## Background
Network operators join single-core 630 mm² copper XLPE cables to gas-insulated switchgear through EN 50181 size 3 inner cone sockets. They need a dry, screened plug-in cable termination, sold as a kit, which one fitter builds on the dead cable on site. A failed plug puts a whole bay out of service, so this is a premium product: reliability comes before price. The maker machines metal and moulds rubber.

## Goals
- Carry 1,250 A continuously, and 50 kA for 1 s with a 125 kA peak.
- Insulate for 42 kV (highest voltage), 50 Hz, and a 200 kV impulse.
- Keep air out of the interfaces with socket and cable, from −25 °C to a conductor at 90 °C.
- Start into the socket under a hand push of 200 N at most, finish with hand keys, and come out again for service, always dead.
- Weigh 2.5 kg at most without cable.
- Have an earthed outside, closed to dust and damp.

## Constraints
- Cable: conductor 29 to 31 mm across, insulation 51.5 to 54.5, jacket 60 to 68.
- Socket, depths from its face: mouth 92 mm across, 91.5 at 18.5 deep; 15° lead-in from there; insulating cone 88 across at 25, narrowing to 80.5 at 105; contact cup of 55 bore, its rim at 112, 82 deep.
- Fixing: three M8 threads on a 130 mm circle, in holes 35 deep. Most threads begin within 3 mm of the face, some as deep as 15. Fixing holes within 0.3 mm of position.
- Room: a 165 mm circle round the axis; once fitted, rigid parts reach at most 95 mm behind the socket face.
- On site the fitter has a hand hydraulic press of 40 kN.
- 10,000 a year.
- Moulds and dies open in a straight line, without side slides.

---

## What the ratings and the cable range ask

- **Voltage:** 42/√3 = 24 kV stands between conductor and earth in service, and 200 kV in an impulse. Any air film on the socket or the cable would discharge.
- **Current:** 1,250/630 = 2 A/mm² in the conductor. The joint to the cup must slide, yet carry a 125 kA peak.
- **Cable range:** from the thinnest to the thickest insulation, π/4 × (54.5² − 51.5²) × 87.5 ≈ 22 cm³ of rubber must go elsewhere. Over the ring between a 92 mm mouth and a 53 mm cable (4,440 mm²), that is 5 mm of movement. Heat adds more.

## Pressing rubber that has nowhere to go

Silicone hardly compresses, so the 5 mm decides the layout. The 40 kN press decides the conductor joint.

| Choice | Option | Result |
|---|---|---|
| Interface pressure | Rubber interference alone | Nothing follows the rubber as it relaxes or cools |
| | Screws squeeze the rubber to a fixed stop | Cannot give 5 mm: slack on one cable, jammed on another |
| | **Spring behind the rubber** | Follows cable size and heat |
| Conductor joint | Crimped barrel | A 10 mm band on a 45 mm barrel at 200 MPa needs 90 kN |
| | Clamp bolts from one side | Push a 29 mm conductor 1.2 mm off axis in a 31.4 bore; the cup allows 0.1 |
| | **Slotted cone closed by a tapered ring** | Stays central; pressed with 35 kN |

The spring is of 8.5 mm wire, 89 outside, with 1.5 active coils. Its rate is 70,000 × 8.5⁴ / (8 × 80.5³ × 1.5) = 58 N/mm. From 61 free to 40 fitted it gives 21 × 58 ≈ 1,230 N. Over the ring between an 88 mm socket and a 53 mm cable (3,880 mm²), that is about 0.3 MPa.

Three active coils would halve the rate and double the travel to 42 mm. The screws would then stand about 50 mm into holes 35 deep. The stiff spring keeps them at 29 mm.

I estimate a spring length of 43.8 mm on the thinnest cable at −25 °C and 31.9 on the thickest when hot: 1,000 to 1,700 N. It is solid at 3.5 × 8.5 = 29.75 mm.

An aluminium sleeve spreads the force over the rubber's shoulder. Its spigot centres the spring and clears the rubber neck on a 53 mm cable. On the thickest cable the neck grows to 69.2 mm, and the greased rubber rubs lightly in the 69 mm bore.

## Gripping the strands with 35 kN

The clamping cone slides on at 31.4 bore. The contact ring then closes it, to 29.7 on a 30 mm conductor, and its toothed bore bites the strands. The taper is 3.8 mm a side in 80, or 2.7°. Its slope of 0.0475 lies well below a friction of about 0.15, so the ring locks. The wedge turns 35 kN into 35/(0.0475 + 0.15) = 177 kN of radial force.

One millimetre of conductor diameter moves the ring 10.5 mm. Its contact line therefore lies 31 to 53 mm inside the cup, which is 82 deep.

Fifty copper louvres on a bought strip carry 25 A each, and 2.5 kA each at the fault peak. They stand to 56 mm and the cup tips them in to 55. The strip is ordered for 40 A and 3 kA peak a louvre. Two spring rings hold its rails in the groove.

The thrust ring backs the clamping cone, stops on the cup's rim and closes the rubber's tip. Under 35 kN it is stressed to 275 MPa at its bore, even when supported all round. That is the yield of 6061-T6, with a fitter beside it. The ring is therefore turned from 7075-T6, which yields near 500 MPa against about 275 × 40/35 = 314 MPa at the press's full 40 kN.

## Leading earth away from the cut screen

A semiconducting silicone trumpet overlaps the insulation screen by 22 mm and leaves the cable 25 mm beyond the cut edge. It flares to 79 mm across with a rounded rim. From where it leaves the cable to the live thrust ring, the cable interface is 77 mm long: 0.31 kV/mm on average in service.

The insulating silicone is moulded round this trumpet with a 45 mm bore, which a 53 mm cable stretches 18%. On that cable it is 1 mm larger across than the socket, and on the thickest nearly 2, so it wedges tight.

## Drawing home, closing and earthing

Three M8 × 45 screws pull a bell-shaped housing onto the socket face. Metal stops it, so geometry sets the spring load, not the fitter's torque. The bell is aluminium: its 105 cm³ weighs 0.29 kg. In brass it would add 0.6 kg and break the mass limit.

Where the socket's threads begin deeper than 3 mm, three M8 × 100 studs with nuts, packed in every kit, replace the screws. With the spring free the screws stand out only 8 mm, too short for threads 15 mm down. A stud wound in 29 mm holds in 29 − 15 = 14 mm of thread and stands 71 mm out. Its nut needs 65 mm on the thickest cable: 21 for the free spring, 21 for the oversize cone before it is pushed in (11 on a 53 mm cable), 14 for the flange, 2 for the washer and 7 for the nut itself. So the nuts draw the bell up, and let the spring out again. A 13 mm tube spanner reaches them over the studs. The model shows the screws.

A beaded gasket closes the front. Mastic tape, wound to a gauge whatever the jacket's size, closes the tail. Two braids under a roll spring earth the cable screen, and a 16 mm² lead on a tapped fin earths the bell.

## Pieces and how 10,000 a year are made

| Piece | Material | Process | What it asks of the shape |
|---|---|---|---|
| Clamping cone | Copper ETP, silvered | Turn, saw slots | Slots end in the saw's arc |
| Contact ring | CuCr1Zr, silvered | Turn | Taper, outside and groove in one chucking |
| Retaining rings (2) | Spring steel 301 | Coil flat wire | Open ring |
| Thrust ring | 7075-T6, tinned | Turn | Rounded live edges |
| Pressure sleeve | 6061-T6 | Turn from tube | Plain steps |
| Deflector | Carbon-filled silicone LSR | Mould | Gate at the tail, off the rim |
| Stress cone | Silicone LSR | Overmould | Parting at the shoulder, off the sealing cone |
| Spring | Stainless 304, hard-drawn | Coil, grind ends | Closed ends |
| Bell flange | Aluminium A380 | Die-cast, mill, drill | Draft; fin tapped afterwards |
| Gasket | EPDM, 45 Shore A | Compression mould | Flash on the sides |

Bought: contact strip, screws, studs with nuts, washers, mastic tape, roll spring, braids, earth lead, and the lug with its screw and washers.

## Building it on the cable

1. Strip the cable and thread on the bell; lay the braids on the copper screen and wind the roll spring over them.
2. Thread on spring and sleeve.
3. Grease the insulation and push the stress cone 12 mm past its place. This leaves room for the press's fork, 8 mm thick, behind the thrust ring, so only metal bears the 35 kN. Close the fork's gate behind the cable: an open fork would leave one side of the ring unsupported.
4. Fit thrust ring and clamping cone, press on the contact ring, and slide the stress cone back up.
5. Wind the tail seal, grease it, pass the braids through the bell's tail and slide the bell up.
6. Where the threads lie deep, first wind in the studs, each with two nuts locked together. Plug in, tighten the screws or nuts evenly, and connect the earths.

## Check against the brief

| Target | Verdict |
|---|---|
| 1,250 A; 50 kA, 125 kA peak | To be tested; louvre ratings and groove to be confirmed with the strip's supplier |
| 42 kV, 200 kV impulse | To be tested |
| No air, −25 to 90 °C | To be tested; lowest pressure on the socket estimated at 0.18 MPa |
| Start under 200 N | To be tested; estimated at 170 N, as the oversize cone must first be pushed in; the push on the thickest cable, with nearly twice the oversize, is to be worked out, and above 200 N the nuts on the studs must do that work |
| Hand keys, removable | Keys met: three screws, or three nuts where the threads lie deep; the pull on the cable that frees the wedged cone is to be tested |
| 2.5 kg | Met as drawn: 2.1 kg, and 0.05 kg more with the studs; the braids and lead on to the earth bar may add 0.3 kg, so their length must be set |
| Earthed outside | Met: bell and cable screen each have an earth path |
| Closed to dust and damp | To be tested |
| Cable range | To be tested at its limits: braids over a 68 mm jacket leave only 0.1 mm a side in the bell, the rubber neck on 54.5 mm insulation is 0.1 mm a side tight in the sleeve, and the spring must follow both the thinnest and the thickest cable |
| Socket fit | Sizes met: 88 across at 25 deep, 80.5 at 105, and 80 of clamping cone in the 82 deep cup; to be checked against the standard before tooling |
| Holes within 0.3 mm | To be measured; drilled in the same set-up as the face |
| Threads within 3 mm of the face | To be tested: 8 mm of screw stands out with the spring free and the cone home, but until the oversize cone is pushed in they end 3 mm short of the face, and 13 on the thickest cable; if a hand can't close that gap, the studs must replace them here too |
| Threads 15 mm deep | Met with the studs, which stand 71 mm out where their nuts need 65 at most; the screws would take (15 − 8) × 58 = 406 N to catch, even with the cone home |
| 165 mm circle, 95 mm behind | Met once fitted: 149 and 85 |
| 40 kN press | Force met: 35 kN; the thrust ring is to be tested at the full 40 kN, where 314 MPa is estimated against a yield near 500 |
| No side slides | Met: all moulded and cast shapes draw along the axis, and the fin's cross hole is drilled |
| 10,000 a year | Processes suit it; not costed |

Weak spots:

- With so few turns the spring's end coils also give, so its force must be confirmed on first articles.
- On the thickest hot cable the spring has about 2 mm left before it is solid. This stays open until the swell is measured; if it is larger, the bell needs a deeper spring seat.
- The contact ring comes off only with a puller.

design.py (build123d, millimetres) builds the pieces and their assembly, and ends with product, the parts list, where each made piece names the folder of its shop programs. Its other words: bodies: what moves as one, the first standing still; joins: how the copies of a body hold; joints: a tree, each at 0 in the pose drawn; after: joints that move first; flexible: thin and springy; stops: copies that meet at the end of a range; springs: their two ends; order: each copy with the way it comes from, and how far; show: about six seconds of the product at work; stands: false if it is held, hung or bolted down; mounted: what a wall, door or bench holds; set: formed after fitting; comes_out: pulls right out; hosted: borne by the machine named in part_of; part_of: the larger machine; in_place: wound, tied or threaded where it sits; yearly: how many are made in a year; spec: the ratings, loads, sizes and flows of such a product; tools: tool points with their payload; harnesses: wires and cables with their ends, holds and runs, cut to length.

FILE: design.py
"""Inner cone plug-in termination, EN 50181 size 3, 42 kV, 1250 A, fitted to a 630 mm2 cable."""
from math import cos, degrees, pi, radians, sin, sqrt, tan

from build123d import *


# Cable, stripped in steps; heights from its cut end
CONDUCTOR_D, CONDUCTOR_MAX = 30, 31  # IEC 60228, 630 mm2 compacted; this kit takes 29 to 31
INSULATION_D = 53  # this kit takes 51.5 to 54.5
INSULATION_CHAMFER = 1.5  # leads the stress cone on
SCREEN_D, SCREEN_END, SCREEN_BEVEL = 54.4, 125, 5
TAPE_D, TAPE_END = 55, 86  # copper tape screen
JACKET_D = 67.5  # this kit takes 60 to 68
JACKET_END, JACKET_BEVEL = 68, 8

# Earth braids and the roll spring that clamps them. The braids are limp, and run on to lugs on the station's earth bar
BRAID_W, NARROW_BRAID_W = 10, 6
BRAID_T = 1.5
BRAID_Z, BRAID_ANGLE = 4, 29  # lower end; angle to each side of the front
BRAID_AT, NARROW_BRAID_AT = -90 - BRAID_ANGLE, -90 + BRAID_ANGLE
WEAVE_PITCH, WEAVE_ANGLE, WEAVE_GROOVE = 5, 55, 0.3
ROLL_ID, ROLL_W, ROLL_T, ROLL_LAYER, ROLL_TURNS = 55.8, 16, 0.3, 0.32, 4  # drawn into what it grips
ROLL_SHIFT = 0.6  # the braids under it hold it off centre

# Bell flange; depths from its face
BELL_Z, BELL_H, WALL = 125.5, 85, 3
FLANGE_D, FLANGE_T = 129.5, 14
BOLT_CIRCLE, BOLTS, BOLT_HOLE = 130, 3, 9  # EN 50181 size 3: three M8
EAR_D, EAR_BLEND = 19, 5
EAR_ANGLES = range(0, 360, 360 // BOLTS)
EARS = [(BOLT_CIRCLE / 2 * cos(radians(a)), BOLT_CIRCLE / 2 * sin(radians(a))) for a in EAR_ANGLES]
BOSS_D = 14  # wall round each screw, inside the recess
RECESS_D, RECESS_DEPTH = 123, 10.5
RIB_D, RIB_DEPTH = 94, 5.5  # set outward by the draft of the chamber
CHAMBER_D, SEAT_DEPTH = 90.5, 28.5
TAIL_D, TAIL_END_D, TAIL_TAPER, TAIL_BORE = 80, 76.5, 24, 74.5
LEAD_IN_D, LEAD_IN_L = 76, 2.5  # leads the tail over its seal
DRAFT, CORE_DRAFT, RECESS_DRAFT = 0.8, 1.2, 2  # die-casting draft
CAST_R = 1

# The bell's own earth: a fin at the back, a screw ISO 4762 M6 x 16, washers DIN 127 B and ISO 7089, and a lead
FIN_T, FIN_REACH, FIN_R, EARTH_R, EARTH_DEPTH = 8, 62.5, 0.8, 56, 23
EARTH_D, EARTH_L, EARTH_PITCH, EARTH_HEAD_D, EARTH_HEAD_H = 6, 16, 1, 10, 6
EARTH_WASHER_OD, EARTH_WASHER_ID, EARTH_WASHER_T = 11.8, 6.4, 1.6  # the standard bore is 6.1 to 6.5
FLAT_WASHER_OD, FLAT_WASHER_ID, FLAT_WASHER_T = 12, 6.4, 1.6
LUG_W, LUG_T, LUG_HOLE, LUG_REACH = 12, 2, 6.4, 24  # tubular lug, 16 mm2 x M6
BARREL_D, BARREL_BORE, BARREL_L, LEAD_L = 7.5, 5.5, 11, 53.5

# Gasket
GASKET_OD, GASKET_ID, GASKET_CHAMFER = 122, 93, 2.5
BEAD_D, BEAD_R, BEAD_H = 105, 3, 0.9  # a bead on each face; together they give 15% of squeeze
NOTCH_D = BOSS_D + 1.5  # clears the bosses

# Tail seal: mastic tape, wound on the jacket until it fits a gauge of the tail's bore
SEAL_Z, SEAL_H, SEAL_NOSE, SEAL_SQUEEZE = 44, 25, 5, 0.5
SEAL_BED = 0.5  # the first turn lies under the braids

# Spring and pressure sleeve
SPRING_OD, SPRING_WIRE, SPRING_FITTED = 89, 8.5, 40
SPRING_FREE, SPRING_COILS = 61, 1.5  # free length, active coils: 1230 N, with travel left for the swell of hot rubber on the largest cable
SPRING_ANGLE = 0
SLEEVE_FLANGE_D, SLEEVE_FLANGE_T, SLEEVE_H = 88.5, 3, 11
SLEEVE_OD, SLEEVE_ID = 71.5, 69  # the spigot clears both the coil and the cone's neck
SLEEVE_LEAD_IN = 1

# Stress cone as it sits on the cable in the EN 50181 size 3 socket; heights from its shoulder
CONE_H, CONE_TIP_D = 90.5, 80.5
CONE_FOOT_D, CONE_FOOT_Z, CONE_BLEND = 88, 10.5, 8
LIP_D, LIP_TOP_D, LIP_H = 92, 91.5, 4  # lies in the socket's wider mouth, behind the standard's 15 degree lead-in
NECK_D, NECK_END_D, NECK_L, NECK_LIP_D = 68, 67, 40, 59
CONE_BORE = 45  # as moulded: the cable stretches it 18%, and it grips with 0.1 MPa
CONE_OVERSIZE = 1  # across, until the spring wedges it into the socket, on which it then presses with 0.3 MPa

# Deflector as it sits on the cable; (radius, height) from the cone's shoulder
DEFLECTOR_END = (30.5, -37)
DEFLECTOR_BACK = [(31.3, -2), (33.4, 9), (38.8, 19.5)]
DEFLECTOR_RIM = [(39.5, 22), (39.5, 25), (37.7, 27.9), (34.3, 27.6)]
DEFLECTOR_FLARE = [(28.8, 20), (INSULATION_D / 2, 10)]

# Thrust ring
THRUST_D, THRUST_SHOWN, THRUST_R = 68, 7, 1.5
THRUST_SUNK, THRUST_BORE = 3, CONDUCTOR_MAX + 0.6

# Clamping cone, as the contact ring has closed it
COLLET_H, COLLET_D, COLLET_TIP_D = 80, 48, 40.4
COLLET_BORE = CONDUCTOR_D - 0.3  # the teeth bite the strands
COLLET_OPEN_BORE, COLLET_ENTRY = CONDUCTOR_MAX + 0.4, 1.5  # as machined, it slides over the strands
SLOTS, SLOT_W, SLOT_BRIDGE = 8, 2, 5
SPLIT_ANGLE = -45  # this slot runs right through
SAW_D, SAW_W, SAW_OFFSET = 63, 2.5, 35  # the slots end in the saw's arc, and narrow as the cone closes
TEETH, TOOTH_PITCH, TOOTH_GAP, TOOTH_DEPTH = 11, 6, 2, 0.5  # grooves in the bore

# Contact ring and lamella band, for the EN 50181 size 3 cup of 55
RING_D, RING_H, RING_NOSE_R, RING_HEEL_R = 54.8, 35, 4.5, 1
RING_SEAT = 25  # above the clamping cone's thick end
RING_TIGHT = 0.08  # interference on the taper
GROOVE_W, GROOVE_Z = 12.7, 17
GROOVE_D = 52
LOUVRES, LOUVRE_L, LOUVRE_R = 50, 8, 1.2
LOUVRE_PITCH = pi * GROOVE_D / LOUVRES
LOUVRE_W, LOUVRE_T, LOUVRE_RISE = 3.6, 0.6, 20.5  # the tips stand on 56, and the cup tips them in by 0.5
BAND_W, BAND_T, BAND_RUNG, BAND_SEAM = 12.5, 0.15, 0.8, 0.3  # the louvres' spring carrier
RETAINER_ID, RETAINER_W = GROOVE_D + BAND_T, 2  # a spring ring of flat wire over each rail of the band, drawn into what it grips
RETAINER_T, RETAINER_ARC, RETAINER_FREE = 1, 357, 25  # coiled so many degrees further than it sits; its gap lies opposite the band's seam

EDGE = 0.3  # edge break on turned pieces

# Screws DIN 7984 M8 x 45 and spring washers DIN 127 B; where the socket's threads lie deep, studs M8 x 100 with nuts replace the screws
SCREW_D, SCREW_L, SCREW_PITCH = 8, 45, 1.25
SCREW_RUN_OUT = 2 * SCREW_PITCH  # threaded up to the head
HEAD_D, HEAD_H = 13, 5
KEY_AF, KEY_DEPTH = 5, 3.8
WASHER_OD, WASHER_ID, WASHER_T, WASHER_SPLIT = 14.8, 8.4, 2, 0.5  # the standard bore is 8.1 to 8.5

# Heights in the stack
ROLL_Z = (JACKET_END + TAPE_END - ROLL_W) / 2
TAIL_Z = BELL_Z - BELL_H
HEAD_Z = BELL_Z - FLANGE_T - WASHER_T
SPRING_Z = BELL_Z - SEAT_DEPTH
SHOULDER_Z = SPRING_Z + SPRING_FITTED + SLEEVE_FLANGE_T
THRUST_Z = SHOULDER_Z + CONE_H - THRUST_SUNK
THRUST_H = THRUST_SUNK + THRUST_SHOWN
COLLET_Z = THRUST_Z + THRUST_H
RING_Z = COLLET_Z + RING_SEAT
BAND_Z, RAIL_OFFSET = RING_Z + GROOVE_Z, (BAND_W - RETAINER_W) / 2
SPRING_TRAVEL = SPRING_FREE - SPRING_FITTED

UP = (Align.CENTER, Align.CENTER, Align.MIN)
DOWN = (Align.CENTER, Align.CENTER, Align.MAX)
ONWARD = (Align.MIN, Align.MIN, Align.CENTER)


def slope(length, angle):
    return length * tan(radians(angle))


def corners(sketch, *points):
    """The vertices of a sketch that lie at these points."""
    return [sketch.vertices().sort_by_distance(point)[0] for point in points]


def taper_d(z):
    """The clamping cone's diameter at z above its thick end."""
    return COLLET_D + (COLLET_TIP_D - COLLET_D) * z / COLLET_H


def ring_bore(z):
    """The contact ring's bore at z above its heel."""
    return taper_d(RING_SEAT + z) - RING_TIGHT


def moulded(*points):
    """(radius, height) in the silicone before it is stretched over the cable: each ring of it keeps its area."""
    return [(sqrt(r ** 2 - (INSULATION_D ** 2 - CONE_BORE ** 2) / 4), z) for r, z in points]  # slimmer than fitted


def tail_bore_r(depth):
    """The radius inside the bell's tail at this depth under its face."""
    return TAIL_BORE / 2 - slope(depth - SEAT_DEPTH, CORE_DRAFT)


def make_clamping_cone(bore=COLLET_BORE, slot_w=SLOT_W):
    spread = (bore - COLLET_BORE) / 2
    with BuildPart() as cone:
        Cone(COLLET_D / 2 + spread, COLLET_TIP_D / 2 + spread, COLLET_H, align=UP)
        Hole(bore / 2)
        chamfer(cone.edges().filter_by(GeomType.CIRCLE), EDGE)
        Cone(bore / 2 + COLLET_ENTRY, bore / 2, COLLET_ENTRY, align=UP, mode=Mode.SUBTRACT)
        with Locations(*[(0, 0, z) for z in tooth_gaps()]):
            Cylinder(bore / 2 + TOOTH_DEPTH, TOOTH_GAP, mode=Mode.SUBTRACT)
        for angle, low, high in slots():
            with BuildSketch(Plane.XZ.rotated((0, 0, angle))):
                with Locations((SAW_OFFSET + spread, (low + high) / 2)):
                    SlotCenterToCenter(high - low, SAW_D, rotation=90)
            extrude(amount=slot_w / 2, both=True, mode=Mode.SUBTRACT)
    return cone.part


def tooth_gaps():
    """Heights of the grooves between the teeth of the clamping cone."""
    return [COLLET_H / 2 + (i - (TEETH - 1) / 2) * TOOTH_PITCH for i in range(TEETH)]


def slots():
    """Angle of each slot, and heights of the centres of its end arcs. They open to tip and foot in turn."""
    def run_out(z):
        return ((SAW_D / 2) ** 2 - (SAW_OFFSET - taper_d(z) / 2) ** 2) ** 0.5

    low, high = SLOT_BRIDGE, COLLET_H - SLOT_BRIDGE
    spans = [(low + run_out(low), COLLET_H), (0, high - run_out(high))]
    return [(SPLIT_ANGLE + i * 360 / SLOTS, *(spans[i % 2] if i else (0, COLLET_H))) for i in range(SLOTS)]


def make_contact_ring():
    with BuildPart() as ring:
        with BuildSketch(Plane.XZ) as section:
            foot, top = (ring_bore(0) / 2, 0), (ring_bore(RING_H) / 2, RING_H)
            heel, nose = (RING_D / 2, 0), (RING_D / 2, RING_H)
            Polygon(foot, heel, nose, top, align=None)
            fillet(corners(section, nose), RING_NOSE_R)
            fillet(corners(section, heel), RING_HEEL_R)
            chamfer(corners(section, foot, top), EDGE)
            with Locations((RING_D / 2, GROOVE_Z)):
                Rectangle(RING_D - GROOVE_D, GROOVE_W, mode=Mode.SUBTRACT)
        revolve()
    return ring.part


def make_lamella_band():
    """Contact strip, cut to length. Each solid copper louvre stands with its heel on the ring and its tip on the cup;
    a rung of the stainless carrier twists as its spring, and carries no current."""
    with BuildPart() as louvre:
        Box(LOUVRE_T, LOUVRE_W, LOUVRE_L, align=ONWARD)
        fillet(louvre.edges().filter_by(Axis.X).group_by(Axis.Y)[-1], LOUVRE_R)
    with BuildPart() as band:
        with BuildSketch():
            Circle(GROOVE_D / 2 + BAND_T)
            Circle(GROOVE_D / 2, mode=Mode.SUBTRACT)
            with PolarLocations(GROOVE_D / 2, 1, 180 / LOUVRES):
                Rectangle(1, BAND_SEAM, mode=Mode.SUBTRACT)
        extrude(amount=BAND_W / 2, both=True)
        with PolarLocations(GROOVE_D / 2, LOUVRES, 180 / LOUVRES):
            Box(1, LOUVRE_PITCH - BAND_RUNG, BAND_W - 2 * RETAINER_W, mode=Mode.SUBTRACT)
        with PolarLocations(GROOVE_D / 2, LOUVRES):
            add(louvre.part, rotation=(0, 0, -LOUVRE_RISE))
    return band.part


def make_retaining_ring():
    with BuildPart() as ring:
        with BuildSketch(Plane.XZ), Locations((RETAINER_ID / 2, 0)):
            Rectangle(RETAINER_T, RETAINER_W, align=(Align.MIN, Align.CENTER))
        revolve(revolution_arc=RETAINER_ARC)
    return ring.part


def make_thrust_ring():
    with BuildPart() as ring:
        Cylinder(THRUST_D / 2, THRUST_H, align=UP)
        fillet(ring.edges().filter_by(GeomType.CIRCLE), THRUST_R)
        Hole(THRUST_BORE / 2)
        chamfer(ring.edges(Select.LAST).filter_by(GeomType.CIRCLE), EDGE)
    return ring.part


def deflector_section():
    """The trumpet that leads earth potential away from the cut edge of the screen."""
    end = moulded((INSULATION_D / 2, DEFLECTOR_END[1]), DEFLECTOR_END)
    back, rim, flare = moulded(*DEFLECTOR_BACK), moulded(*DEFLECTOR_RIM), moulded(*DEFLECTOR_FLARE)
    with BuildSketch(mode=Mode.PRIVATE) as section:
        with BuildLine():
            Polyline(flare[-1], *end, back[0])
            ThreePointArc(back)
            TangentArc(rim[0], back[-1], tangent=(0, -1))
            Line(rim[:2])
            ThreePointArc(rim[1:])
            ThreePointArc(rim[-1], *flare)
        make_face()
    return section.sketch


def make_deflector():
    with BuildPart() as deflector:
        with BuildSketch(Plane.XZ):
            add(deflector_section())
        revolve()
    return deflector.part


def make_stress_cone():
    with BuildPart() as cone:
        with BuildSketch(Plane.XZ) as section:
            lip, lip_top, foot, tip = [((d + CONE_OVERSIZE) / 2, z) for d, z in
                                       ((LIP_D, 0), (LIP_TOP_D, LIP_H), (CONE_FOOT_D, CONE_FOOT_Z), (CONE_TIP_D, CONE_H))]
            bore, floor = INSULATION_D / 2, CONE_H - THRUST_SUNK
            neck_end, pocket = (NECK_END_D / 2, -NECK_L), (THRUST_D / 2, floor)
            bead = (bore - INSULATION_CHAMFER, floor), (bore, floor - INSULATION_CHAMFER)  # leaves no air in the insulation's chamfer
            Polygon(moulded((bore, DEFLECTOR_END[1]), (NECK_LIP_D / 2, DEFLECTOR_END[1]), (NECK_LIP_D / 2, -NECK_L), neck_end,
                            (NECK_D / 2, 0), lip, lip_top, foot, tip, (THRUST_D / 2, CONE_H), pocket, *bead), align=None)
            fillet(corners(section, *moulded(foot)), CONE_BLEND)
            fillet(corners(section, *moulded(neck_end, pocket)), THRUST_R)
            add(deflector_section(), mode=Mode.SUBTRACT)
        revolve()
    return cone.part


def make_pressure_sleeve():
    with BuildPart() as sleeve:
        Cylinder(SLEEVE_FLANGE_D / 2, SLEEVE_FLANGE_T, align=DOWN)
        chamfer(sleeve.edges().filter_by(GeomType.CIRCLE), EDGE)
        Cylinder(SLEEVE_OD / 2, SLEEVE_H, align=DOWN)
        Hole(SLEEVE_ID / 2)
        chamfer(sleeve.edges(Select.LAST).filter_by(GeomType.CIRCLE), EDGE)
        Cone(SLEEVE_ID / 2, SLEEVE_ID / 2 + SLEEVE_LEAD_IN, SLEEVE_LEAD_IN, align=DOWN, mode=Mode.SUBTRACT)
    return sleeve.part


def earth_seat():
    """Where the lug lies on the bell's fin; z points out of that drafted face."""
    return Location((FIN_T / 2 - slope(EARTH_DEPTH - FLANGE_T + CAST_R, DRAFT), EARTH_R, -EARTH_DEPTH), (0, 90 + DRAFT, 0))


def make_bell_flange(drilled=True):
    step, knee = SEAT_DEPTH + WALL, BELL_H - TAIL_TAPER
    rib_root = (RIB_D / 2 + slope(RECESS_DEPTH - RIB_DEPTH, RECESS_DRAFT), -RECESS_DEPTH)
    flange_root = (CHAMBER_D / 2 + WALL + slope(step - FLANGE_T, DRAFT), -FLANGE_T)
    step_edge, tail_root = (CHAMBER_D / 2 + WALL, -step), (TAIL_D / 2 + slope(knee - step, DRAFT), -step)
    seat_root, floor_r = (CHAMBER_D / 2, -SEAT_DEPTH), (RIB_D + RECESS_D) / 4
    lead_in = (LEAD_IN_D / 2, -SEAT_DEPTH), (tail_bore_r(SEAT_DEPTH + LEAD_IN_L), -SEAT_DEPTH - LEAD_IN_L)
    with BuildPart() as bell:
        # flange with three ears
        with BuildSketch() as flange:
            Circle(FLANGE_D / 2)
            with PolarLocations(BOLT_CIRCLE / 2, BOLTS):
                Circle(EAR_D / 2)
            fillet(flange.vertices().sort_by_distance((0, 0))[:2 * BOLTS], EAR_BLEND)
        extrude(amount=-FLANGE_T)
        draft(bell.faces().filter_by(GeomType.CYLINDER), Plane.XY, -DRAFT)
        fillet(bell.edges().group_by(Axis.Z)[0], CAST_R)
        # gasket recess
        with BuildPart(mode=Mode.SUBTRACT) as recess:
            with BuildSketch() as outline:
                Circle(RECESS_D / 2)
                with PolarLocations(BOLT_CIRCLE / 2, BOLTS):
                    Circle(BOSS_D / 2, mode=Mode.SUBTRACT)
                fillet(outline.vertices(), 2 * CAST_R)
            extrude(amount=-RECESS_DEPTH)
            draft(recess.faces().filter_by(GeomType.CYLINDER), Plane.XY, -RECESS_DRAFT)
            fillet(recess.edges().group_by(Axis.Z)[0], CAST_R)
        # rib, spring chamber and tail
        Hole(floor_r)
        with BuildSketch(Plane.XZ) as section:
            Polygon((floor_r, -RECESS_DEPTH), rib_root, (RIB_D / 2, -RIB_DEPTH),
                    (CHAMBER_D / 2 + slope(SEAT_DEPTH - RIB_DEPTH, CORE_DRAFT), -RIB_DEPTH), seat_root,
                    *lead_in, (tail_bore_r(BELL_H), -BELL_H), (TAIL_END_D / 2, -BELL_H),
                    (TAIL_D / 2, -knee), tail_root, step_edge, flange_root, (floor_r, -FLANGE_T), align=None)
            fillet(corners(section, rib_root, seat_root, tail_root, step_edge, flange_root), CAST_R)
        revolve()
        # earth fin, outside the sealed chamber
        with BuildSketch(Plane.XY.offset(CAST_R - FLANGE_T)):
            fin_root = (CHAMBER_D + WALL) / 2
            with Locations((0, fin_root)):
                RectangleRounded(FIN_T, FIN_REACH - fin_root, CAST_R, align=(Align.CENTER, Align.MIN))
        extrude(amount=step - FLANGE_T - CAST_R / 2, dir=(0, 0, -1), taper=DRAFT)
        fillet(bell.edges(Select.NEW).sort_by(Axis.Z)[1:], FIN_R)
        if drilled:
            with Locations(*EARS):
                Hole(BOLT_HOLE / 2)
            with Locations(earth_seat()):
                Hole(EARTH_D / 2, FIN_T + 1)
    return bell.part


def make_gasket():
    """Stretched round the rib. The recess floor flattens one bead and the socket's face the other, until metal meets it."""
    with BuildPart() as gasket:
        Cylinder(GASKET_OD / 2, RECESS_DEPTH, align=DOWN)
        chamfer(gasket.edges().filter_by(GeomType.CIRCLE), GASKET_CHAMFER)
        with Locations((0, 0, BEAD_H - BEAD_R), (0, 0, BEAD_R - BEAD_H - RECESS_DEPTH)):
            Torus(BEAD_D / 2, BEAD_R)
        Hole(GASKET_ID / 2)
        with PolarLocations(BOLT_CIRCLE / 2, BOLTS):
            Hole(NOTCH_D / 2)
    return gasket.part


def make_tail_seal():
    # it beds the braids all round, closes the jacket's end and butts on the roll spring; greased outside
    low, high = [(tail_bore_r(BELL_Z - z) + SEAL_SQUEEZE, z) for z in (SEAL_Z, SEAL_Z + SEAL_H)]
    with BuildPart() as seal:
        with BuildSketch(Plane.XZ) as section:
            Polygon((JACKET_D / 2, SEAL_Z), low, high, (TAPE_D / 2, SEAL_Z + SEAL_H), (TAPE_D / 2, JACKET_END),
                    (JACKET_D / 2, JACKET_END - JACKET_BEVEL), align=None)
            chamfer(corners(section, high), SEAL_NOSE)
        revolve()
        add(make_earth_braid(), rotation=(0, 0, BRAID_AT), mode=Mode.SUBTRACT)
        add(make_narrow_earth_braid(), rotation=(0, 0, NARROW_BRAID_AT), mode=Mode.SUBTRACT)
    return seal.part


def make_tube(outer, inner, height, bevel=0):
    """A plain tube, with its top end pared over the length bevel."""
    with BuildPart() as tube:
        Cylinder(outer / 2, height - bevel, align=UP)
        if bevel:
            with Locations((0, 0, height - bevel)):
                Cone(outer / 2, inner / 2, bevel, align=UP)
        Hole(inner / 2)
    return tube.part


def make_spring():
    return make_tube(SPRING_OD, SPRING_OD - 2 * SPRING_WIRE, SPRING_FITTED)


def make_roll_spring():
    """Constant-force strip, wound in half turns that grow by half a layer."""
    with BuildPart() as roll:
        with BuildSketch():
            for half in range(2 * ROLL_TURNS):
                with BuildSketch(mode=Mode.PRIVATE) as arc:
                    inner = (ROLL_ID + half * ROLL_LAYER) / 2
                    Circle(inner + ROLL_T)
                    Circle(inner, mode=Mode.SUBTRACT)
                    split(bisect_by=Plane.XZ)
                with Locations((half % 2 * ROLL_LAYER / 2, 0)):
                    add(arc.sketch, rotation=180 * half)
        extrude(amount=ROLL_W)
    return roll.part


def make_conductor():
    with BuildPart() as conductor:
        Cylinder(CONDUCTOR_D / 2, COLLET_Z + COLLET_H, align=UP)
        with Locations((0, 0, COLLET_Z)):
            add(make_clamping_cone(), mode=Mode.SUBTRACT)  # the bite of its teeth
    return conductor.part


def make_insulation():
    with BuildPart() as insulation:
        Cylinder(INSULATION_D / 2, THRUST_Z, align=UP)
        chamfer(insulation.edges().sort_by(Axis.Z)[-1], INSULATION_CHAMFER)
        Hole(CONDUCTOR_D / 2)
    return insulation.part


def make_insulation_screen():
    return make_tube(SCREEN_D, INSULATION_D, SCREEN_END, SCREEN_BEVEL)


def make_copper_screen():
    return make_tube(TAPE_D, SCREEN_D, TAPE_END)


def make_jacket():
    return make_tube(JACKET_D, TAPE_D, JACKET_END, JACKET_BEVEL)


def braid_arc(width):
    return degrees(2 * width / (JACKET_D + BRAID_T))


def make_earth_braid(width=BRAID_W):
    """Flat braid that lies on the copper screen, steps out over the jacket and leaves the tail; solder fills it inside the seal."""
    bed = JACKET_D / 2 + SEAL_BED
    inner = [(TAPE_D / 2, TAPE_END), (TAPE_D / 2, JACKET_END), (bed, JACKET_END - JACKET_BEVEL), (bed, SEAL_Z),
             (JACKET_D / 2, TAIL_Z), (JACKET_D / 2, BRAID_Z)]
    with BuildPart() as braid:
        with BuildSketch(Plane.XZ.rotated((0, 0, -braid_arc(width) / 2))):
            Polygon(*inner, *[(r + BRAID_T, z) for r, z in reversed(inner)], align=None)
        revolve(revolution_arc=braid_arc(width))
        for lay in (WEAVE_ANGLE, -WEAVE_ANGLE):
            with BuildPart(mode=Mode.SUBTRACT):
                with BuildSketch(Plane.YZ):
                    with Locations(*[(0, z) for z in range(0, SEAL_Z, WEAVE_PITCH)]):
                        Rectangle(2 * width, WEAVE_GROOVE, rotation=lay)
                extrude(amount=JACKET_D)
                Hole(JACKET_D / 2 + BRAID_T - WEAVE_GROOVE)
                split(bisect_by=Plane.XY.offset(TAIL_Z), keep=Keep.BOTTOM)
    return braid.part


def make_narrow_earth_braid():
    return make_earth_braid(NARROW_BRAID_W)


def make_screw(d=SCREW_D, length=SCREW_L, pitch=SCREW_PITCH, head_d=HEAD_D, head_h=HEAD_H):
    with BuildPart() as screw:
        Cylinder(head_d / 2, head_h, align=UP)
        fillet(screw.edges().sort_by(Axis.Z)[-1], d / 10)
        Cylinder(d / 2, length, align=DOWN)
        chamfer(screw.edges().sort_by(Axis.Z)[0], pitch / 2)
        with BuildSketch(Plane.XY.offset(head_h)):
            RegularPolygon(KEY_AF / 2, 6, major_radius=False)
        extrude(amount=-KEY_DEPTH, mode=Mode.SUBTRACT)
    return screw.part


def make_earth_screw():
    return make_screw(EARTH_D, EARTH_L, EARTH_PITCH, EARTH_HEAD_D, EARTH_HEAD_H)


def make_spring_washer(outer=WASHER_OD, inner=WASHER_ID, thickness=WASHER_T):
    with BuildPart() as washer:
        add(make_tube(outer, inner, thickness))
        with Locations(Location((-outer / 2, 0, thickness / 2), (30, 0, 0))):
            Box(outer / 2, WASHER_SPLIT, 4 * thickness, mode=Mode.SUBTRACT)
    return washer.part


def make_earth_washer():
    return make_spring_washer(EARTH_WASHER_OD, EARTH_WASHER_ID, EARTH_WASHER_T)


def make_flat_washer():
    return make_tube(FLAT_WASHER_OD, FLAT_WASHER_ID, FLAT_WASHER_T)


def make_earth_lug():
    with BuildPart() as lug:
        with BuildSketch():
            Circle(LUG_W / 2)
            Rectangle(LUG_W / 2, LUG_W, align=(Align.MIN, Align.CENTER))
            Circle(LUG_HOLE / 2, mode=Mode.SUBTRACT)
        extrude(amount=LUG_T)
        barrel = Plane.YZ.offset(LUG_REACH - BARREL_L).shift_origin((LUG_REACH - BARREL_L, 0, BARREL_D / 2))
        with BuildSketch(Plane.YZ.offset(LUG_W / 2)):
            Rectangle(LUG_W, LUG_T, align=(Align.CENTER, Align.MIN))
        with BuildSketch(barrel):
            Circle(BARREL_D / 2)
        loft()
        with BuildSketch(barrel):
            Circle(BARREL_D / 2)
            Circle(BARREL_BORE / 2, mode=Mode.SUBTRACT)
        extrude(amount=BARREL_L)
    return lug.part


LUG = Pos(0, 0, BELL_Z) * earth_seat()
LUG_MOUTH = (LUG * Pos(LUG_REACH, 0, BARREL_D / 2)).position

if __name__ == "__main__":
    screw, washer, retainer = make_screw(), make_spring_washer(), make_retaining_ring()
    assembly = Compound(children=[
        Location() * make_conductor(),  # Conductor-1
        Location() * make_insulation(),  # Insulation-1
        Location() * make_insulation_screen(),  # Insulation screen-1
        Location() * make_copper_screen(),  # Copper screen-1
        Location() * make_jacket(),  # Jacket-1
        Location((0, 0, 0), BRAID_AT) * make_earth_braid(),  # Earth braid-1
        Location((0, 0, 0), NARROW_BRAID_AT) * make_narrow_earth_braid(),  # Narrow earth braid-1
        Location((0, -ROLL_SHIFT, ROLL_Z)) * make_roll_spring(),  # Roll spring-1
        Location() * make_tail_seal(),  # Tail seal-1
        Location((0, 0, BELL_Z)) * make_bell_flange(),  # Bell flange-1
        Location((0, 0, BELL_Z)) * make_gasket(),  # Gasket-1
        Location((0, 0, SPRING_Z), SPRING_ANGLE) * make_spring(),  # Spring-1
        Location((0, 0, SHOULDER_Z)) * make_pressure_sleeve(),  # Pressure sleeve-1
        Location((0, 0, SHOULDER_Z)) * make_deflector(),  # Deflector-1
        Location((0, 0, SHOULDER_Z)) * make_stress_cone(),  # Stress cone-1
        Location((0, 0, THRUST_Z)) * make_thrust_ring(),  # Thrust ring-1
        Location((0, 0, COLLET_Z)) * make_clamping_cone(),  # Clamping cone-1
        Location((0, 0, RING_Z)) * make_contact_ring(),  # Contact ring-1
        Location((0, 0, BAND_Z), -90) * make_lamella_band(),  # Lamella band-1
        Location((0, 0, BAND_Z - RAIL_OFFSET), 90) * retainer,  # Retaining ring-1
        Location((0, 0, BAND_Z + RAIL_OFFSET), 90) * retainer,  # Retaining ring-2
        *[Location((x, y, HEAD_Z)) * washer for x, y in EARS],  # Spring washer
        *[Location((x, y, HEAD_Z), (180, 0, 0)) * screw for x, y in EARS],  # Screw
        LUG * make_earth_lug(),  # Earth lug-1
        LUG * Location((0, 0, LUG_T)) * make_flat_washer(),  # Flat washer-1
        LUG * Location((0, 0, LUG_T + FLAT_WASHER_T)) * make_earth_washer(),  # Earth washer-1
        LUG * Location((0, 0, LUG_T + FLAT_WASHER_T + EARTH_WASHER_T)) * make_earth_screw(),  # Earth screw-1
    ])

CABLE = "single-core XLPE cable 26/35 kV, 630 mm2 copper"
SCREWS = [f"Screw-{i + 1}" for i in range(BOLTS)]
WASHERS = [f"Spring washer-{i + 1}" for i in range(BOLTS)]
TURNS = [f"screw {i + 1}" for i in range(BOLTS)]
UNDONE = -360 * SPRING_TRAVEL / SCREW_PITCH  # the screws, backed off until the spring is free
OUT = -360 * (HEAD_Z + SCREW_L - BELL_Z) / SCREW_PITCH  # and until they have left the socket
ABOVE, BELOW = [0, 0, 1], [0, 0, -1]

product = {
    "name": "MV inner cone plug-in termination, size 3",
    "yearly": 10000,
    "pieces": {
        "Clamping cone": {"folder": "clamping_cone", "material": "copper ETP", "finish": "silver", "set": True},
        "Contact ring": {"folder": "contact_ring", "material": "copper CuCr1Zr", "finish": "silver"},
        "Lamella band": {"bought": "louvre contact strip by the metre, silvered copper louvres on a stainless spring carrier; each louvre 8 N, 40 A, 1.2 kA for 1 s, 3 kA peak",
                         "material": "copper", "finish": "silver", "grams": 8.7, "flexible": True},
        "Retaining ring": {"folder": "retaining_ring", "material": "stainless spring steel 301", "finish": "stainless steel", "flexible": True},
        "Thrust ring": {"folder": "thrust_ring", "material": "aluminium 7075-T6", "finish": "tin"},
        "Stress cone": {"folder": "stress_cone", "material": "silicone LSR", "finish": "#b4b0dc rubber"},
        "Deflector": {"folder": "deflector", "material": "silicone LSR", "finish": "#555555 rubber"},  # the carbon-filled, semiconducting compound that its route sheet names
        "Pressure sleeve": {"folder": "pressure_sleeve", "material": "aluminium 6061-T6", "finish": "aluminium"},
        "Spring": {"folder": "spring", "material": "stainless steel 304", "finish": "stainless steel"},  # hard-drawn spring wire
        "Bell flange": {"folder": "bell_flange", "material": "aluminium A380", "finish": "aluminium"},
        "Gasket": {"folder": "gasket", "material": "rubber EPDM", "finish": "#484848 rubber"},  # 45 Shore A, as a harder one overloads the ears
        "Tail seal": {"bought": "self-fusing EPR rubber mastic tape, 25 wide", "material": "rubber EPDM", "finish": "black rubber", "grams": 24},
        "Screw": {"bought": "low head socket screw DIN 7984 M8x45, fully threaded, A2, black oxide", "material": "stainless steel 304", "finish": "blackened steel", "grams": 20, "hosted": True,
                  "threads": [{"male": True, "d": SCREW_D, "pitch": SCREW_PITCH, "from": [0, 0, -SCREW_RUN_OUT], "to": [0, 0, -SCREW_L]}]},
        "Spring washer": {"bought": "spring lock washer M8, DIN 127 B, 8.1 x 14.8 x 2", "material": "stainless steel 304", "finish": "stainless steel", "grams": 1.6},
        "Earth lug": {"bought": "bare ring terminal 16 mm2, M6", "material": "copper, tinned", "finish": "tin", "grams": 4.9},
        "Earth screw": {"bought": "ISO4762 M6x16", "material": "stainless steel 304", "finish": "stainless steel"},
        "Earth washer": {"bought": "spring lock washer M6, DIN 127 B, 6.1 x 11.8 x 1.6", "material": "stainless steel 304", "finish": "stainless steel", "grams": 0.9},
        "Flat washer": {"bought": "ISO7089 M6", "material": "stainless steel 304", "finish": "stainless steel"},
        "Earth braid": {"bought": "flat tinned copper braid 10 x 1.5, solder-blocked", "material": "copper", "finish": "tin", "grams": 8},
        "Narrow earth braid": {"bought": "flat tinned copper braid 6 x 1.5, solder-blocked", "material": "copper", "finish": "tin", "grams": 5},
        "Roll spring": {"bought": "constant-force roll spring clip, 16 wide, for 45 to 70", "material": "stainless spring steel 301", "finish": "stainless steel", "grams": 27, "flexible": True},
        "Conductor": {"bought": CABLE, "material": "copper", "finish": "copper", "grams": 1790},
        "Insulation": {"bought": CABLE, "material": "XLPE", "finish": "#b0b09c plastic", "grams": 315},
        "Insulation screen": {"bought": CABLE, "material": "semiconducting XLPE", "finish": "#262626 plastic", "grams": 16},
        "Copper screen": {"bought": CABLE, "material": "copper", "finish": "copper", "grams": 39},
        "Jacket": {"bought": CABLE, "material": "PVC", "finish": "#383838 plastic", "grams": 105},
    },
    "bodies": {"plug": [], "bell": ["Bell flange-1", "Gasket-1", "Earth lug-1", "Earth screw-1", "Earth washer-1", "Flat washer-1", *WASHERS], **{turn: [screw] for turn, screw in zip(TURNS, SCREWS)}},
    "joins": [
        ["Clamping cone-1", "Conductor-1", "press"],  # a collet: it slides on open, and the contact ring closes it for good
        ["Contact ring-1", "Clamping cone-1", "press"],  # a self-locking taper, pressed to 35 kN wherever the conductor stops it
        ["Retaining ring-1", "Lamella band-1", "clamp"],  # each springs shut in the groove, and presses one rail of the band onto its floor
        ["Retaining ring-2", "Lamella band-1", "clamp"],
        ["Stress cone-1", "Deflector-1", "overmould"],
        ["Stress cone-1", "Insulation-1", "press"],  # rubber, stretched on
        ["Tail seal-1", "Jacket-1", "glue"],  # the mastic sticks to the roughened jacket, and to the screen beyond its end
        ["Tail seal-1", "Copper screen-1", "glue"],
        ["Gasket-1", "Bell flange-1", "press"],  # rubber, stretched round the rib
        ["Roll spring-1", "Copper screen-1", "clamp"],  # over the ends of both braids
    ],
    # The screws, turned by turns, draw the bell up against the spring until it stops on the socket's face, at 0.
    # With the screws out, the bell slides on down the cable, off the spring, and the plug is pulled out by the cable
    "joints": [
        *[{"name": turn, "type": "screw", "on": "plug", "moves": turn, "at": [x, y, BELL_Z], "axis": ABOVE,
           "pitch": SCREW_PITCH, "range": [OUT, 0], "hosted": True, "comes_out": True} for turn, (x, y) in zip(TURNS, EARS)],
        {"name": "draw", "type": "slide", "on": "plug", "moves": "bell", "at": [0, 0, SEAL_Z], "axis": ABOVE,
         "range": [-SPRING_TRAVEL, 0], "after": {turn: UNDONE for turn in TURNS}},
    ],
    "stops": [{"joint": "draw", "at": -SPRING_TRAVEL, "between": ["Spring washer-1", "Screw-1"]}],
    "springs": [{"copy": "Spring-1", "from": ["bell", [0, 0, SPRING_Z]], "to": ["plug", [0, 0, SPRING_Z + SPRING_FITTED]]}],
    "order": [
        {"put": ["Conductor-1", "Insulation-1", "Insulation screen-1", "Copper screen-1", "Jacket-1"]},
        {"put": ["Earth braid-1", "Narrow earth braid-1"], "from": [0, -1, 0], "travel": 30},
        {"put": ["Roll spring-1"], "in_place": "wound"},
        {"put": ["Spring-1"], "from": ABOVE, "travel": 230},
        {"put": ["Pressure sleeve-1"], "from": ABOVE, "travel": 200},
        {"group": "insulator", "steps": [{"put": ["Deflector-1"]}, {"put": ["Stress cone-1"], "in_place": "poured"}]},  # injected in the mould
        {"put": ["@insulator"], "from": ABOVE, "travel": 230},
        {"put": ["Thrust ring-1"], "from": ABOVE, "travel": 100},
        {"put": ["Clamping cone-1"], "from": ABOVE, "travel": 90},
        {"group": "contact", "steps": [{"put": ["Contact ring-1"]}, {"put": ["Lamella band-1"], "in_place": "wound"},
                                       {"put": ["Retaining ring-1", "Retaining ring-2"], "in_place": "opened"}]},
        # For pressing, the greased cone stands 12 further down the cable, its neck still clear of the copper screen. The tool's fork, 8 thick,
        # lies behind the thrust ring, so that only metal bears the 35 kN; then the cone is slid up against that ring
        {"put": ["@contact"], "from": ABOVE, "travel": 65},
        {"put": ["Tail seal-1"], "in_place": "wound"},  # the braids are lifted for its first turn
        # on a long cable, the bell is threaded on from the stripped end first of all, and now slid up
        {"group": "housing", "steps": [{"put": ["Bell flange-1"]}, {"put": ["Gasket-1"], "from": ABOVE, "travel": 20}]},
        {"put": ["@housing"], "from": BELOW, "travel": 140},
        {"put": WASHERS, "from": BELOW, "travel": 120},
        {"put": SCREWS, "from": BELOW, "travel": 160},
        {"put": ["Earth lug-1"], "from": list(LUG.z_axis.direction), "travel": 50},
        {"put": ["Flat washer-1"], "from": list(LUG.z_axis.direction), "travel": 55},
        {"put": ["Earth washer-1"], "from": list(LUG.z_axis.direction), "travel": 60},
        {"put": ["Earth screw-1"], "from": list(LUG.z_axis.direction), "travel": 80},
    ],
    "harnesses": [{  # the lead runs on, with slack, to the station's earth bar
        "name": "Bell earth", "after": "Earth lug-1",
        "ends": {"lug": {"on": "Bell flange-1", "drawn": "Earth lug-1", "by": "ring M6", "at": list(LUG_MOUTH), "out": list(LUG.x_axis.direction), "row": list(LUG.z_axis.direction)},
                 "station": {"by": "open", "body": "bell", "at": [LUG_MOUTH.X, EARTH_R, BRAID_Z + SPRING_TRAVEL], "out": ABOVE}},
        "runs": [["lug", LEAD_L, "station"]],
        "wires": [["PE", "lug.1", "station.1", "16 mm2 green-yellow"]],
    }],
    "show": [
        {"move": {"draw": -SPRING_TRAVEL, **{turn: UNDONE for turn in TURNS}}, "seconds": 3},
        {"move": {"draw": 0, **{turn: 0 for turn in TURNS}}, "seconds": 3},
    ],
    "stands": False,
    "part_of": "gas-insulated switchgear with an EN 50181 size 3 inner cone socket",
    "mounted": ["Jacket-1", "Stress cone-1", *SCREWS],  # cleats hold the cable; the socket holds cone and screws
    "spec": {
        "volts": 42000, "amps": 1250, "hz": 50, "ka": 50, "bil_kv": 200, "watts_lost": 31,  # the ratings of size 3; the loss is an upper limit
        "size": [None, None, COLLET_Z + COLLET_H], "grams": 4400,  # with the cable end
        "mates": [["Bell flange-1", "PCD 130"], ["Stress cone-1", "EN 50181 inner cone size 3"], ["Lamella band-1", "EN 50181 contact cup 55"]],
        "swap": {"pull": BELOW, "grip": "Jacket-1", "release": "three M8 screws", "live": False, "tools": True},
    },
}
